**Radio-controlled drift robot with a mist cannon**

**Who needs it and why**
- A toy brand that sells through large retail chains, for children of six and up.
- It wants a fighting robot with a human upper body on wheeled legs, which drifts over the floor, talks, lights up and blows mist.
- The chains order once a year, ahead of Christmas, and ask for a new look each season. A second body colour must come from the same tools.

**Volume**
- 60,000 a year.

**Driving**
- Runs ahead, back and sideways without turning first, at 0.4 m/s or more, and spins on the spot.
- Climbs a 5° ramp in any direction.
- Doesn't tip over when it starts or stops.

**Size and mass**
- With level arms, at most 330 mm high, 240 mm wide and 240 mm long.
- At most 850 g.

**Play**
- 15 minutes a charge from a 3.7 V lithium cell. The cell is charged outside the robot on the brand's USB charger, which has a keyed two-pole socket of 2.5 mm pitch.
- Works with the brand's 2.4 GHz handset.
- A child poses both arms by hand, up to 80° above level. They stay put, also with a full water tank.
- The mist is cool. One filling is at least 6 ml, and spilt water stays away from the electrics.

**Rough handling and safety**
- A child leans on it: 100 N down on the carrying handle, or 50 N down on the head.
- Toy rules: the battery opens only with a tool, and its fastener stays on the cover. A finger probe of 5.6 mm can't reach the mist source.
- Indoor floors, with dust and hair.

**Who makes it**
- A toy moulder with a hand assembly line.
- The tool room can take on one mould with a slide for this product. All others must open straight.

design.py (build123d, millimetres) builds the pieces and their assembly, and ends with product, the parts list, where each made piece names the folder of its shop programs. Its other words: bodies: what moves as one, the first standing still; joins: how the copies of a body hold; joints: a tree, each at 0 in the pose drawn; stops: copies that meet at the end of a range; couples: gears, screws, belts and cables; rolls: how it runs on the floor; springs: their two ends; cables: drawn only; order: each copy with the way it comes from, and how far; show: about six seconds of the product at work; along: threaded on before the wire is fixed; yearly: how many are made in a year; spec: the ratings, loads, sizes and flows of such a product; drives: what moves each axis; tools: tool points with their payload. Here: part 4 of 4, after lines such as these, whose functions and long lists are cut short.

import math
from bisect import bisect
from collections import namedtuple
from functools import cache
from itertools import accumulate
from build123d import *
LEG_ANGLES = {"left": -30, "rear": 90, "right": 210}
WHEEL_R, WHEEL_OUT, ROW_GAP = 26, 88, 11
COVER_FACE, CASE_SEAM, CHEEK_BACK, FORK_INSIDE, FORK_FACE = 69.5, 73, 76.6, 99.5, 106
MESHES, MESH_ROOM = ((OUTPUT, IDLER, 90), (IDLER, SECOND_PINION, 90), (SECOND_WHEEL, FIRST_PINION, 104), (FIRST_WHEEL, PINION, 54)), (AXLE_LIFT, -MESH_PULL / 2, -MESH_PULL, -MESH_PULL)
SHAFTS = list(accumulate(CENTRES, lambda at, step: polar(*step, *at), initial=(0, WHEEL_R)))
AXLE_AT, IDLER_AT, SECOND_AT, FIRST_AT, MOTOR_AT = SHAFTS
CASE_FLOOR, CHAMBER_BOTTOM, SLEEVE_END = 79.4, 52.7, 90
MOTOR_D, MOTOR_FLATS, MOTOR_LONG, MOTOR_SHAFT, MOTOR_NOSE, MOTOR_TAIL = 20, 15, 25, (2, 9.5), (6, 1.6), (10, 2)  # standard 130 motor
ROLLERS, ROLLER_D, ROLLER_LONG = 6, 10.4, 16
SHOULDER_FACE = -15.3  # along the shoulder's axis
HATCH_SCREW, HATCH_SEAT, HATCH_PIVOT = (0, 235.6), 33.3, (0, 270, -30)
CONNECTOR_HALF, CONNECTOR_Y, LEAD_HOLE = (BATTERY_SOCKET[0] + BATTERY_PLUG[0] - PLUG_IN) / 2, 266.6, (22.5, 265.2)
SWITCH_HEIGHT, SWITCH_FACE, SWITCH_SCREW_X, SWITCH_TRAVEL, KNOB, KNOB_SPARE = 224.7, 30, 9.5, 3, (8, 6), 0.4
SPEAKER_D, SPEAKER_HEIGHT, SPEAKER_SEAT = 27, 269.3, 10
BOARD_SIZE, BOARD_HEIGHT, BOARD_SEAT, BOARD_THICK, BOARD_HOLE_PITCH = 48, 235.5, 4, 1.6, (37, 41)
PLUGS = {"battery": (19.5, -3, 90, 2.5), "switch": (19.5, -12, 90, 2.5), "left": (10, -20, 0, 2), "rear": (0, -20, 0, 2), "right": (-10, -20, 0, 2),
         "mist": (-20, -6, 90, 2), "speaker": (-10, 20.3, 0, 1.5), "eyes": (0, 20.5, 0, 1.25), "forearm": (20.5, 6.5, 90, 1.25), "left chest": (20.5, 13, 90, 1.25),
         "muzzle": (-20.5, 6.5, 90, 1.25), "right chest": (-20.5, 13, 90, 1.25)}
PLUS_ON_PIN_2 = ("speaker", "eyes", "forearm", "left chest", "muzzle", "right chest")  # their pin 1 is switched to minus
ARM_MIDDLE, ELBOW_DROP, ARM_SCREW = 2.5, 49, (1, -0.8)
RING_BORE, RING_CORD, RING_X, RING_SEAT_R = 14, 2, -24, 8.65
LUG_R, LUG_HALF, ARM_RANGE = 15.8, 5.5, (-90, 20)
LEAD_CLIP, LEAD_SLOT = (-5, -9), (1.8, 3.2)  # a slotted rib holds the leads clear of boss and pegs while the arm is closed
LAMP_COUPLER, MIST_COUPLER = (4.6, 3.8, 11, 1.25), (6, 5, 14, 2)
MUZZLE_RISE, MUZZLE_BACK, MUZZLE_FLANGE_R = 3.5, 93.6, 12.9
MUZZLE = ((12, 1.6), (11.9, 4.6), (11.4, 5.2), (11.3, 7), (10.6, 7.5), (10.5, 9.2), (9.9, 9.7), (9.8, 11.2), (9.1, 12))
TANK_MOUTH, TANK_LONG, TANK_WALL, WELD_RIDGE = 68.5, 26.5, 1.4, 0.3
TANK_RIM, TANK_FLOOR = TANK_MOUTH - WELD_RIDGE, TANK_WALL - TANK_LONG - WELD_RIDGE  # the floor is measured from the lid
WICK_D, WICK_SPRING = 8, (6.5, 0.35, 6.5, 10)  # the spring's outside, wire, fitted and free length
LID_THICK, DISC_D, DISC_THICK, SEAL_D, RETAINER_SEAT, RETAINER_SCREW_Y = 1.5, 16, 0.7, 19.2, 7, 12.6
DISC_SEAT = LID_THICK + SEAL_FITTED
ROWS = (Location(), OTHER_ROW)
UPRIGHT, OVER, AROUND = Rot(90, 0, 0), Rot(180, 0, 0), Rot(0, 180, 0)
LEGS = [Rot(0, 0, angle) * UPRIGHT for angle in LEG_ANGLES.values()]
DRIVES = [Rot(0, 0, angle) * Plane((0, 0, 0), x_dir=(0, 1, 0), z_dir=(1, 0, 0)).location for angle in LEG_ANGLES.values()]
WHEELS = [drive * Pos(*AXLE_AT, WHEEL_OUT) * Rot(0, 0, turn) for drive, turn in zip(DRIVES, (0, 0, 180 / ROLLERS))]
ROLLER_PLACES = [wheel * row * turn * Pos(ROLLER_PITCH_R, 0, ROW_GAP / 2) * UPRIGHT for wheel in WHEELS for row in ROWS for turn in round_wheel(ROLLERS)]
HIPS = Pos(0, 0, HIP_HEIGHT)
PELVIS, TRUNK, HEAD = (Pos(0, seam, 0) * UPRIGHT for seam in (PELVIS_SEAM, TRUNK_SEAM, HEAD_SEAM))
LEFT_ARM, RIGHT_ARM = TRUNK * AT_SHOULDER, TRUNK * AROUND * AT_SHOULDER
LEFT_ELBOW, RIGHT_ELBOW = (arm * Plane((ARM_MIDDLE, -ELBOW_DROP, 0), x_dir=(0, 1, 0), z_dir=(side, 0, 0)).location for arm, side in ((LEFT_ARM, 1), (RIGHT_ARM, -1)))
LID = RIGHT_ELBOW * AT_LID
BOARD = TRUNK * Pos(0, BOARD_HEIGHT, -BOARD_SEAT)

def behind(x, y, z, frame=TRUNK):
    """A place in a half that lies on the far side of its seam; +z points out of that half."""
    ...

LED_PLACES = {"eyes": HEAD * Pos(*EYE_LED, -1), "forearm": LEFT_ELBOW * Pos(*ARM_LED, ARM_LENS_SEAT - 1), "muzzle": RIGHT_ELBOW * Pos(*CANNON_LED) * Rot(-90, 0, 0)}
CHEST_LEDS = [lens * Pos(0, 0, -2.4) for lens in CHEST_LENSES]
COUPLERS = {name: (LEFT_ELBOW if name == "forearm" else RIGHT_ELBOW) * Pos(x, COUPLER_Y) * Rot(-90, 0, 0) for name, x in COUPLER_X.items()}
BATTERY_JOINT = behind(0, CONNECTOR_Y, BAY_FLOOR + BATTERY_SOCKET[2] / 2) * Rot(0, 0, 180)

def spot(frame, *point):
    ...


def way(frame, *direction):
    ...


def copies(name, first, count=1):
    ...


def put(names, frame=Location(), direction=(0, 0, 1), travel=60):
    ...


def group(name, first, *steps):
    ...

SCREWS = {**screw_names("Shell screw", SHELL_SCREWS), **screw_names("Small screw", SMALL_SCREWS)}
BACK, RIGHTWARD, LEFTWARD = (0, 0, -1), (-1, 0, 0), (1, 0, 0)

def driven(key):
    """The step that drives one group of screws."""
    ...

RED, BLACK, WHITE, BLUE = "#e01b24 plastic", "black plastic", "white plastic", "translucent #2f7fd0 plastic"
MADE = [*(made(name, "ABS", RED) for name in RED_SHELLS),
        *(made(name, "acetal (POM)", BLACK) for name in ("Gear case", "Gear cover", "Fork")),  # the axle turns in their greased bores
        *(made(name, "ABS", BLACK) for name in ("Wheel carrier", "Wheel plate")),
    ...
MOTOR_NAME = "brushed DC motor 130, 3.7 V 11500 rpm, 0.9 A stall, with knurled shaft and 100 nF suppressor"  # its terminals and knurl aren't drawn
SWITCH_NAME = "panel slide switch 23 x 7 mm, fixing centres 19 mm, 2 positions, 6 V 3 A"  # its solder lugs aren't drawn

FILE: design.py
BOUGHT = {
    "Motor": {"bought": MOTOR_NAME, "material": "steel", "finish": "zinc steel", "grams": 16},
    "Motor shaft": {"bought": MOTOR_NAME, "material": "steel", "finish": "steel"},
    "Power switch": {"bought": SWITCH_NAME, "material": "steel", "finish": "nickel", "grams": 1.3},
    "Switch slider": {"bought": SWITCH_NAME, "material": "PA6", "finish": BLACK, "grams": 0.2},
    "Battery": {"bought": "lithium-ion cell 14500, 3.7 V 600 mAh, with protection board, thermistor and lead", "material": "steel", "finish": "blue plastic", "grams": 19},
    "Battery socket": {"bought": "wire-to-wire battery connector 2.5 mm, 2-pole receptacle, 3 A", "material": "PA6", "finish": "red plastic", "grams": 0.3},
    "Battery plug": {"bought": "wire-to-wire battery connector 2.5 mm, 2-pole keyed plug, 3 A", "material": "PA6", "finish": "red plastic", "grams": 0.2},
    "Lamp coupler": {"bought": "wire-to-wire connector pair 1.25 mm, 2-pole, keyed, 125 V 1 A", "material": "PA6", "finish": WHITE, "grams": 0.15},
    "Mist coupler": {"bought": "wire-to-wire connector pair 2 mm, 2-pole, keyed, 100 V 2 A", "material": "PA6", "finish": WHITE, "grams": 0.3},
    "Speaker": {"bought": "speaker 27 mm, 8 ohm 0.5 W", "material": "steel", "finish": "zinc steel", "grams": 5},
    "Piezo disc": {"bought": "perforated piezo mist disc 16 mm, 110 kHz 1.5 W", "material": "stainless steel", "finish": "stainless steel", "grams": 0.6},
    "Wick": {"bought": "cotton wick 8 mm", "material": "felt", "finish": "white", "grams": 0.3},
    "Friction ring": {"bought": "O-ring 14x2 NBR 70", "material": "rubber NBR", "finish": "black rubber"},
    "Neck ring": {"bought": "O-ring 8.5x1.5 EPDM 50", "material": "rubber EPDM", "finish": "black rubber"},
    "Hatch washer": {"bought": "push-on screw retaining washer for M2.5, 5.5 x 0.5", "material": "PA6", "finish": WHITE, "grams": 0.02},
    "Small LED": {"bought": "LED 3 mm blue, 3 V 20 mA", "material": "PC", "finish": "clear", "grams": 0.15},
    "Chest LED": {"bought": "LED 5 mm blue, 3 V 20 mA", "material": "PC", "finish": "clear", "grams": 0.3},
    "Shell screw": {"bought": "TAPPING 2.6x8"}, "Small screw": {"bought": "TAPPING 2x6"}, "Switch screw": {"bought": "TAPPING 2x5"},
    "Hatch screw": {"bought": "ISO7045 M2.5x6"}, "Hatch insert": {"bought": "INSERT M2.5x4"},  # the hatch is opened for every charge
}

MOTOR_RPM = 11500
STALL_TORQUE, STALL_AMPS, FREE_AMPS = 0.07, 0.9, 0.1  # N m at the wheel
SENSE_OHMS, SENSE_VOLTS = 0.25, 0.15  # the drivers chop each motor's current at 0.6 A
PEAK_TORQUE = round(STALL_TORQUE * (SENSE_VOLTS / SENSE_OHMS - FREE_AMPS) / (STALL_AMPS - FREE_AMPS), 3)
REDUCTION = math.prod(wheel[0] / pinion[0] for wheel, pinion, _ in MESHES)
TRAIN = (("wheel", "Output gear"), ("idler", "Idler gear"), ("second gear", "Second gear"), ("first gear", "First gear"), ("rotor", "Motor pinion"))
bodies = {"trunk": ["Trunk back-1"]}
joints, couples, drives, joins, order = [], [], [], [], []
for n, (name, leg, drive, wheel) in enumerate(zip(LEG_ANGLES, LEGS, DRIVES, WHEELS), 1):
    first_roller = 2 * ROLLERS * (n - 1) + 1
    for (link, gear), at in zip(TRAIN, SHAFTS):
        bodies[f"{name} {link}"] = [f"{gear}-{n}"]
        joints.append({"name": f"{name} {link}", "type": "hinge", "on": "trunk", "moves": f"{name} {link}", "at": spot(drive, *at, WHEEL_OUT if link == "wheel" else CASE_SEAM), "axis": way(drive, 0, 0, 1)})
    for (link, gear), (next_link, next_gear), (teeth_here, teeth_next, _) in zip(TRAIN, TRAIN[1:], MESHES):
        couples.append({"follows": f"{name} {next_link}", "drive": f"{name} {link}", "ratio": -teeth_here[0] / teeth_next[0], "between": [f"{next_gear}-{n}", f"{gear}-{n}"]})
    bodies[f"{name} rotor"].append(f"Motor shaft-{n}")
    bodies[f"{name} wheel"] += [f"Wheel carrier-{n}", f"Axle-{n}", *copies("Wheel plate", 2 * n - 1, 2), *copies("Roller pin", first_roller, 2 * ROLLERS), *SCREWS[f"{name} wheel 0"], *SCREWS[f"{name} wheel 1"]]
    drives.append({"joint": f"{name} wheel", "by": [f"Motor-{n}", f"Motor shaft-{n}"], "rated": 0.02, "peak": PEAK_TORQUE, "speed": round(6 * MOTOR_RPM / REDUCTION), "brake": False})
    # Gear and wheel are pressed over the axle's rolled knurls, which aren't drawn
    joins += [[f"Output gear-{n}", f"Axle-{n}", "press"], [f"Wheel carrier-{n}", f"Axle-{n}", "press"], [f"Motor pinion-{n}", f"Motor shaft-{n}", "press"],
              [f"Knee disc-{2 * n - 1}", f"Leg screw half-{n}", "glue"], [f"Knee disc-{2 * n}", f"Leg boss half-{n}", "glue"]]
    for k in range(first_roller, first_roller + 2 * ROLLERS):
        place = ROLLER_PLACES[k - 1]
        bodies[f"roller {k}"] = [f"Roller-{k}", f"Roller sleeve-{k}"]
        joins.append([f"Roller-{k}", f"Roller sleeve-{k}", "overmould"])
        joints.append({"name": f"roller {k}", "type": "hinge", "on": f"{name} wheel", "moves": f"roller {k}", "at": spot(place, 0, 0, 0), "axis": way(place, 0, 0, 1)})
        order.append(group(f"roller {k}", f"Roller sleeve-{k}", put(f"Roller-{k}", place, travel=20), put(f"Roller pin-{k}", place, travel=25)))
    rows = [(put([f"@roller {first_roller + ROLLERS * r + k}" for k in range(ROLLERS)], wheel * row, travel=20), put(f"Wheel plate-{2 * n - 1 + r}", wheel * row, travel=20), driven(f"{name} wheel {r}"))
            for r, row in enumerate(ROWS)]
    order += [
        group(f"{name} wheel", f"Wheel carrier-{n}", *rows[0], *rows[1]),
        group(f"{name} axle", f"Axle-{n}", put(f"Output gear-{n}", drive, BACK, 15)),
        group(f"{name} motor", [f"Motor-{n}", f"Motor shaft-{n}"], put(f"Motor pinion-{n}", drive, BACK, 15)),
        group(f"{name} gearbox", f"Gear case-{n}", put(f"@{name} motor", drive, travel=40), put([*copies("Gear pin", 2 * n - 1, 2), f"Idler pin-{n}"], drive, BACK, 15),
              *(put(f"{gear}-{n}", drive, BACK, 15) for gear in ("Second gear", "First gear", "Idler gear")), put(f"@{name} axle", drive, BACK, 45),
              put(f"Gear cover-{n}", drive, BACK, 15), driven(f"{name} cover"), put(f"@{name} wheel", drive, travel=40), put(f"Fork-{n}", drive, travel=20), driven(f"{name} fork")),
        group(f"{name} leg", f"Leg boss half-{n}", put(f"@{name} gearbox", leg), put(f"Leg screw half-{n}", leg), driven(f"{name} leg"),
              put(f"Knee disc-{2 * n - 1}", leg, travel=15), put(f"Knee disc-{2 * n}", leg, BACK, 15)),
    ]

bodies["left arm"] = ["Left arm front-1", "Left arm back-1", "Friction ring-1", "Forearm outer-1", "Forearm inner-1", "Forearm lens-1", "Small LED-2", "Lamp coupler-1",
                      *SCREWS["left arm"], *SCREWS["forearm outer"], *SCREWS["forearm inner"]]
bodies["right arm"] = ["Right arm front-1", "Right arm back-1", "Friction ring-2", "Cannon inner-1", "Cannon outer-1", "Muzzle-1", "Small LED-3", "Tank-1", "Tank lid-1", "Wick spring-1", "Wick-1",
                       "Disc seal-1", "Disc seal-2", "Piezo disc-1", "Nozzle-1", "Filler plug-1", "Neck ring-1", "Lamp coupler-2", "Mist coupler-1",
                       *SCREWS["right arm"], *SCREWS["cannon"], *SCREWS["nozzle"]]
bodies["switch"] = ["Switch slider-1", "Switch knob-1"]
stops = []
for n, (side, arm, outward) in enumerate((("left", LEFT_ARM, 1), ("right", RIGHT_ARM, -1)), 1):
    joints.append({"name": f"{side} shoulder", "type": "hinge", "on": "trunk", "moves": f"{side} arm", "at": spot(arm, SHOULDER_FACE, 0, 0), "axis": way(arm, outward, 0, 0), "range": list(ARM_RANGE),
                   "holds_by": [f"Friction ring-{n}", "Trunk back-1"]})
    stops += [{"joint": f"{side} shoulder", "at": at, "between": [f"{side.title()} arm front-1" if half == "front" else f"{side.title()} arm back-1", f"Trunk {half}-1"]} for at, half in zip(ARM_RANGE, ("back", "front"))]
joints.append({"name": "power", "type": "slide", "on": "trunk", "moves": "switch", "at": spot(behind(0, SWITCH_HEIGHT, SWITCH_FACE), 0, 0, 0), "axis": [-1, 0, 0], "range": [0, SWITCH_TRAVEL],
               "holds_by": ["Switch slider-1", "Power switch-1"]})
stops += [{"joint": "power", "at": at, "between": ["Switch slider-1", "Power switch-1"]} for at in (0, SWITCH_TRAVEL)]
joins += [["Small LED-1", "Visor-1", "glue"], ["Small LED-2", "Forearm lens-1", "glue"], ["Forearm lens-1", "Forearm outer-1", "glue"], ["Speaker-1", "Trunk back-1", "glue"],
          *([f"Chest LED-{n}", f"Chest lens-{n}", "glue"] for n in (1, 2)), *([f"Chest lens-{n}", "Trunk front-1", "glue"] for n in (1, 2)),
          ["Filler plug-1", "Tank-1", "press"], ["Muzzle-1", "Nozzle-1", "glue"], ["Hatch washer-1", "Hatch screw-1", "press"],
          ["Lamp coupler-1", "Forearm inner-1", "glue"], ["Lamp coupler-2", "Cannon outer-1", "glue"], ["Mist coupler-1", "Cannon outer-1", "glue"],  # a dab of hot melt
          ["Tank lid-1", "Tank-1", "weld"],  # ultrasonic; drawn before the lid's 0.3 ridge melts down
          ["Hatch insert-1", "Trunk back-1", "press"],  # melted in, and held by its knurls
          ["Battery plug-1", "Battery socket-1", "press"]]  # plugged in by hand, and held by its contacts
order += [
    group("tripod", "Hip upper-1", *(put(f"@{name} leg", HIPS, BACK) for name in LEG_ANGLES), put("Hip lower-1", HIPS, BACK, 170), driven("hips"),
          put("Pelvis back-1", PELVIS, BACK, 130), driven("hip lugs"), put("Pelvis front-1", PELVIS, travel=100), driven("pelvis")),
    group("forearm lamp", "Forearm lens-1", put("Small LED-2", LEFT_ELBOW, BACK, 15)),
    group("forearm outer", "Forearm outer-1", put("@forearm lamp", LEFT_ELBOW, BACK, 35)),
    # Each arm's leads are laid in the clip and channel of its open back half; the forearm's pigtails are plugged on before the forearm is closed
    group("left arm", "Left arm back-1", put("Left arm front-1", LEFT_ARM), driven("left arm"), put("Friction ring-1", LEFT_ARM, RIGHTWARD, 15),
          put("Forearm inner-1", LEFT_ELBOW, BACK), put("Lamp coupler-1", LEFT_ELBOW), put("@forearm outer", LEFT_ELBOW), driven("forearm outer"), driven("forearm inner")),
    group("mist unit", "Tank-1", put("Wick spring-1", LID, travel=35), put("Tank lid-1", LID, travel=15),
          *(put(name, LID, travel=35) for name in ("Wick-1", "Disc seal-1", "Piezo disc-1", "Disc seal-2", "Nozzle-1")), driven("nozzle"),
          put("Muzzle-1", LID, travel=15), put("Neck ring-1", RIGHT_ELBOW, LEFTWARD, 15)),
    group("right arm", "Right arm back-1", put("Right arm front-1", RIGHT_ARM, BACK), driven("right arm"), put("Friction ring-2", RIGHT_ARM, RIGHTWARD, 15),
          put("Cannon outer-1", RIGHT_ELBOW, BACK), put("@mist unit", RIGHT_ELBOW), put("Small LED-3", RIGHT_ELBOW), put(["Lamp coupler-2", "Mist coupler-1"], RIGHT_ELBOW),
          put("Cannon inner-1", RIGHT_ELBOW), driven("cannon"), put("Filler plug-1", RIGHT_ELBOW, LEFTWARD, 15)),
    group("eyes", "Visor-1", put("Small LED-1", HEAD, BACK, 15)),
    group("head", "Head front-1", put("@eyes", HEAD, BACK, 30), put("Head back-1", HEAD, BACK, 30), driven("head")),
    *(group(f"chest lamp {n}", f"Chest lens-{n}", put(f"Chest LED-{n}", TRUNK, BACK, 15)) for n in (1, 2)),
    group("trunk front", "Trunk front-1", put(["@chest lamp 1", "@chest lamp 2"], TRUNK, BACK), put("@head", TRUNK), driven("neck")),
    group("switch", ["Power switch-1", "Switch slider-1"], put("Switch knob-1", TRUNK, BACK, 15)),
    group("trunk back", "Trunk back-1", put("Handle-1", TRUNK, BACK, 30), driven("handle"), put("Speaker-1", TRUNK, travel=30), put("@switch", TRUNK, travel=45), put(copies("Switch screw", 1, 2), TRUNK, travel=45),
          put("Hatch insert-1", TRUNK, BACK, 15), put("Main board-1", TRUNK, travel=20), driven("board")),
    group("connector", "Battery socket-1", put("Battery plug-1", BATTERY_JOINT, LEFTWARD, 15)),
    group("hatch", "Battery hatch-1", put("Hatch screw-1", TRUNK, BACK, 20), put("Hatch washer-1", TRUNK, travel=15)),
    {"put": ["@tripod"]}, put("@trunk back", TRUNK, BACK), driven("waist"), put(["@left arm", "@right arm"], TRUNK), put("@trunk front", TRUNK, travel=130), driven("trunk"),
    put("Battery-1", TRUNK, BACK, 30), put("@connector", TRUNK, BACK, 30),
    {**put("@hatch", TRUNK, BACK, 30), "turn": {"at": spot(TRUNK, *HATCH_PIVOT), "axis": [1, 0, 0], "angle": 28}},  # the screw draws it shut
]


def along(body_name, frame, *points):
    return [(body_name, (frame * Pos(*point)).position) for point in points]


def twin_lead(d, route, first, last):
    """A red and a black wire side by side along a route. Each end is (frame, pitch): its two terminals lie along the frame's x, the red one at -x, and the wires leave along its z."""
    route = [*along(route[0][0], first[0], (0, 0, 0)), *route, *along(route[-1][0], last[0], (0, 0, 0))]
    points = [point for _, point in route]
    ways = [Vector(way(first[0], 0, 0, 1)), *(((b - a).normalized() + (c - b).normalized()).normalized() for a, b, c in zip(points, points[1:], points[2:])), Vector(way(last[0], 0, 0, -1))]
    sides = list(accumulate(ways[1:], lambda side, ahead: (side - ahead * side.dot(ahead)).normalized(), initial=Vector(way(first[0], 1, 0, 0))))
    terminals = Vector(way(last[0], 1, 0, 0))
    if terminals.dot(sides[-1]) < 0:  # the pair twists on its way, so that red ends on red
        twist = sides[-1].get_signed_angle(terminals, ways[-1]) / (len(ways) - 1)
        sides = [side.rotate(Axis((0, 0, 0), ahead), k * twist) for k, (side, ahead) in enumerate(zip(sides, ways))]
    offsets = [sides[0] * (first[1] / 2), *(side * (d / 2 + 0.05) for side in sides[1:-1]), terminals * (last[1] / 2)]
    return [{"d": d, "finish": f"{colour} plastic", "through": [[name, [round(v, 2) for v in point + offset * sign], [round(v, 3) for v in ahead]] for (name, point), offset, ahead in zip(route, offsets, ways)]}
            for colour, sign in (("red", -1), ("black", 1))]


def plug(name):
    """A socket on the board. Red goes to pin 1, or to pin 2 where that is the plus pin."""
    x, y, turn, pitch = PLUGS[name]
    return BOARD * Pos(x, y, BOARD_THICK + 1) * Rot(0, 0, turn + 180 * (name in PLUS_ON_PIN_2)), pitch


def lamp(place):
    """An LED's legs; red goes to the anode."""
    return place * Pos(0, 0, -2.5) * OVER * Rot(0, 0, 180), 2.5


def coupled(name, size, end):
    """The rear (0) or front (1) end of a coupler."""
    return COUPLERS[name] * Rot(0, 0, 180) * (Pos(0, 0, size[2] - 0.5) if end else Pos(0, 0, 0.5) * OVER), size[3]


def connector(end):
    """The wire end of the battery's plug (1) or socket (-1)."""
    return BATTERY_JOINT * Pos(end * (CONNECTOR_HALF - 0.5), 0, 0.2) * Rot(0, end * 90, 0) * Rot(0, 0, -90), 2.5

def down_the_arm(side, arm, z):
    """From the trunk through the shoulder's hollow spigot, the clip and the channel, and down through the elbow stub."""
    x, y = LEAD_CLIP
    return along("trunk", arm, (RING_X - 7, 0, z)) + along(f"{side} arm", arm, (RING_X + 2, 0, z), (-11, -0.8, z), (x, y + 2.5, z), (x, y - 2.5, z), (1.5, -22, z), (ARM_MIDDLE, -38, z))


# Rails: the cell gives 3.7 V through its protection board, the battery plug and the switch (3 A each; 24 AWG leads) to a resettable fuse F1 (holds 2 A). The switch cuts everything.
# In play the robot draws about 1.6 A, which the cell gives for 20 minutes. With all wheels blocked and everything on it draws 2.5 A at most, and a 3.5 V cell behind 0.3 ohm still gives 2.8 V.
# Regulator U1 gives 3.3 V, 40 mA to the controller (works down to 2.0 V), the receiver (2.3 V) and the sound memory (2.7 V).
# Wheel motors: bridge drivers U5 and U6 (0.7 A a bridge, from 2.7 V, with dead time and a thermal cut-out), six timer outputs, sockets J6 to J8, 26 AWG pairs down the waist and the hollow hips.
# The drivers hold each motor to 0.6 A: blocked, it takes 1.5 W and warms by 50 K, and with the rotors' inertia a full start gives 2 m/s2 where the robot tips at 2.5. In a reset the wheels coast.
# The controller reads each motor's current, switches a blocked one off, ramps stops and reversals, and halts when the signal is lost; its program isn't part of this design.
# Piezo disc (0.4 A from the rail; 70 V peak to peak, 1.1 W): Q1 and the tapped coil L1, socket J5, a 30 AWG pair through the right shoulder to its coupler.
# Each kind of lead has a series of plug of its own, so that none fits a socket that would harm it: supply XH, motors PH, piezo disc Micro-Latch, speaker ZH, lamps PicoBlade.
# Speaker: switch Q3, socket J4. Five LEDs (10 mA each): switch Q2, sockets J9 to J13
# Eye and chest leads are over 130 mm long, so that they are plugged in with the trunk's front lying beside it; their slack folds into the chest.
# Red is plus in every supply and lamp lead, and meets red in the battery's connector and in each coupler; the three motors are wired alike.
# The leads end inside the board's sockets; their plugs aren't drawn
SUPPLY_WIRE, MOTOR_WIRE, LAMP_WIRE = 1.2, 1.0, 0.7
cables = [
    *twin_lead(SUPPLY_WIRE, along("trunk", TRUNK, (15, 265.6, -21), (16.3, 263.6, -24.6), (11, 262.8, -27.6), (-10, 262.8, -28.6), (-18.6, 262.6, -29.2)),
               connector(1), (behind(-21.2, 259.2, 29.7) * Rot(-90, 0, 0), 2.5)),
    *twin_lead(SUPPLY_WIRE, along("trunk", TRUNK, (19.9, 232.5, 5.2), (26, 233.5, 11.2), (32.2, 236.6, 5), (31, 244, -2.5), (27.5, 256, -3.5), (23.5, 263.5, -6), (*LEAD_HOLE, -13), (*LEAD_HOLE, -20),
                                  (18.5, 266, -25.6), (10, 264.6, -24.4), (-8, 264.4, -24.4), (-14.5, 264.8, -26), (-20.5, 265.2, -28.2), (-24, 265.6, -27.1), (-25.5, 266, -23.8), (-24, 266.4, -20.5),
                                  (-20.5, CONNECTOR_Y, -19.4), (-15, CONNECTOR_Y, -20.1)), plug("battery"), connector(-1)),
    *twin_lead(SUPPLY_WIRE, along("trunk", TRUNK, (19.5, 223, 7), (19.5, 217, 12), (19.5, 210.5, 8), (19.3, 208, 0), (17.5, 210.5, -8), (10, 216, -13), (3, 222.5, -17)),
               plug("switch"), (behind(0, SWITCH_HEIGHT, SWITCH_FACE - 5.8) * OVER, 4)),
    *twin_lead(LAMP_WIRE, along("trunk", TRUNK, (-10.3, 256, 6), (-14, 257, 9), (-17.5, 259.5, 5), (-15, 262.3, -1.5)), plug("speaker"), (behind(-9, 265.5, SPEAKER_SEAT - 2.4) * Rot(180, 0, 70), 4)),
    *twin_lead(LAMP_WIRE, along("trunk", TRUNK, (0, 255.5, 6), (-1.5, 249, 16), (-3, 232, 27), (-3, 216, 31), (0.5, 211.5, 29), (4, 216, 26), (5, 235, 17), (6.5, 252, 8.5), (7, 258.4, 3.6), (6, 262, -0.6),
                                (2.5, 267.4, -1.6), (0, 270, 2.5), (0, 270, 6), (0, 269.7, 10.2), (0, 270.9, 12.8), (0, 275.2, 14.9)), plug("eyes"), lamp(LED_PLACES["eyes"])),
    *twin_lead(LAMP_WIRE, along("trunk", TRUNK, (22, 242, 6.5), (29, 244, 8)) + down_the_arm("left", LEFT_ARM, -1) + along("left arm", LEFT_ELBOW, (4.6, 3.2, 0), (1.6, 8, 0)),
               plug("forearm"), coupled("forearm", LAMP_COUPLER, 0)),
    *twin_lead(LAMP_WIRE, along("left arm", LEFT_ELBOW, (1, 36, -1), (3, 49, 0), (0, 54, 4), (-3, 48, 7), (-1, 31, 6), (0, 23.6, 8)), coupled("forearm", LAMP_COUPLER, 1), lamp(LED_PLACES["forearm"])),
    *twin_lead(LAMP_WIRE, along("trunk", TRUNK, (-22, 242, 6.5), (-29, 244, 8)) + down_the_arm("right", RIGHT_ARM, 0.4) + along("right arm", RIGHT_ELBOW, (4.7, 3, -1.3), (3.8, 8, -1)),
               plug("muzzle"), coupled("muzzle", LAMP_COUPLER, 0)),
    *twin_lead(LAMP_WIRE, along("right arm", RIGHT_ELBOW, (6.5, 30, -2), (11, 37, -7.5), (13.6, 43, -9.2), (14.8, 55, -9.3), (14.5, 66, -9.3), (14, 73.5, -7.2), (14.4, 77.8, -2.6)),
               coupled("muzzle", LAMP_COUPLER, 1), lamp(LED_PLACES["muzzle"])),
    *twin_lead(LAMP_WIRE, along("trunk", TRUNK, (-21, 230, 7), (-27, 235, 9), (-32, 243, 2)) + down_the_arm("right", RIGHT_ARM, 2) + along("right arm", RIGHT_ELBOW, (4.7, 3, 1.6), (-0.5, 8, 1.2)),
               plug("mist"), coupled("mist", MIST_COUPLER, 0)),
    *twin_lead(LAMP_WIRE, along("right arm", RIGHT_ELBOW, (-6, 36, 0), (-10.5, 52, 0), (-11.8, 68, 0), (-10, 72.9, 0)),
               coupled("mist", MIST_COUPLER, 1), (LID * Pos(1 - DISC_D / 2, 0, DISC_SEAT + DISC_THICK + 0.45) * Rot(0, -90, 0) * Rot(0, 0, -90), 1.2)),
]
for side, name, place in zip((1, -1), ("left chest", "right chest"), CHEST_LEDS):
    slack = ((20, 248.3, 7), (16, 243, 19), (11, 228, 31), (9.5, 211, 32), (13, 205.5, 28), (17, 210, 23), (22, 223, 18), (30, 238, 13.5), (34.6, 245, 15))
    cables += twin_lead(LAMP_WIRE, along("trunk", TRUNK, *((side * x, y, z) for x, y, z in slack)), plug(name), lamp(place))
for name, leg, drive in zip(LEG_ANGLES, LEGS, DRIVES):
    x = PLUGS[name][0]
    cables += twin_lead(MOTOR_WIRE, along("trunk", TRUNK, (x, 215.5, 6), (0.8 * x, 209.5, 11.5 + abs(x) / 5)) + along("trunk", leg, (3.2, 194, 0), (2.8, 176, 0), (3.6, 166, 0), (9, 160.6, 0), (27, 159, 0), (48, 147, 0), (68, 126, 0), (90, 103, -2)),
                        plug(name), (drive * Pos(MOTOR_AT[0], MOTOR_AT[1] + MOTOR_FLATS / 2, CASE_FLOOR + MOTOR_LONG - 6.5) * Rot(-125, 0, 0), 6))

product = {
    "name": "Radio-controlled drift robot with mist cannon",
    "yearly": 60000,
    "pieces": {**{name: piece for entry in MADE for name, piece in entry.items()}, **BOUGHT},
    "bodies": bodies, "joins": joins, "joints": joints, "stops": stops, "couples": couples, "drives": drives, "cables": cables, "order": order,
    "springs": [{"copy": "Wick spring-1", "from": ["right arm", spot(LID, 0, 0, TANK_FLOOR)], "to": ["right arm", spot(LID, 0, 0, TANK_FLOOR + WICK_SPRING[2])]}],
    # The payload is the tank's 7 ml of water, taken at the muzzle
    "tools": [{"on": "Muzzle-1", "at": spot(LID, 0, 0, MUZZLE_BACK - TANK_MOUTH + MUZZLE[-1][1]), "payload_kg": 0.008}],
    "rolls": {"along": [1, 0, 0], "wheels": [[f"{name} wheel", *copies("Roller", 2 * ROLLERS * k + 1, 2 * ROLLERS)] for k, name in enumerate(LEG_ANGLES)]},
    "show": [{"light": True, "seconds": 0.5}, {"move": {"roll": 250}, "seconds": 1.5}, {"move": {"right shoulder": -60, "left shoulder": -40}, "seconds": 1},
             {"move": {"roll": 0}, "seconds": 1.5}, {"move": {"right shoulder": 0, "left shoulder": 0}, "seconds": 1}],
    "spec": {"size": [210, 215, 300], "grams": 700, "volts": 3.7, "run_hours": 0.25,
             "loads": [{"on": "Handle-1", "newtons": 100, "way": [0, 0, -1]}, {"on": "Head front-1", "newtons": 50, "way": [0, 0, -1]}]},  # a child leans on it
}
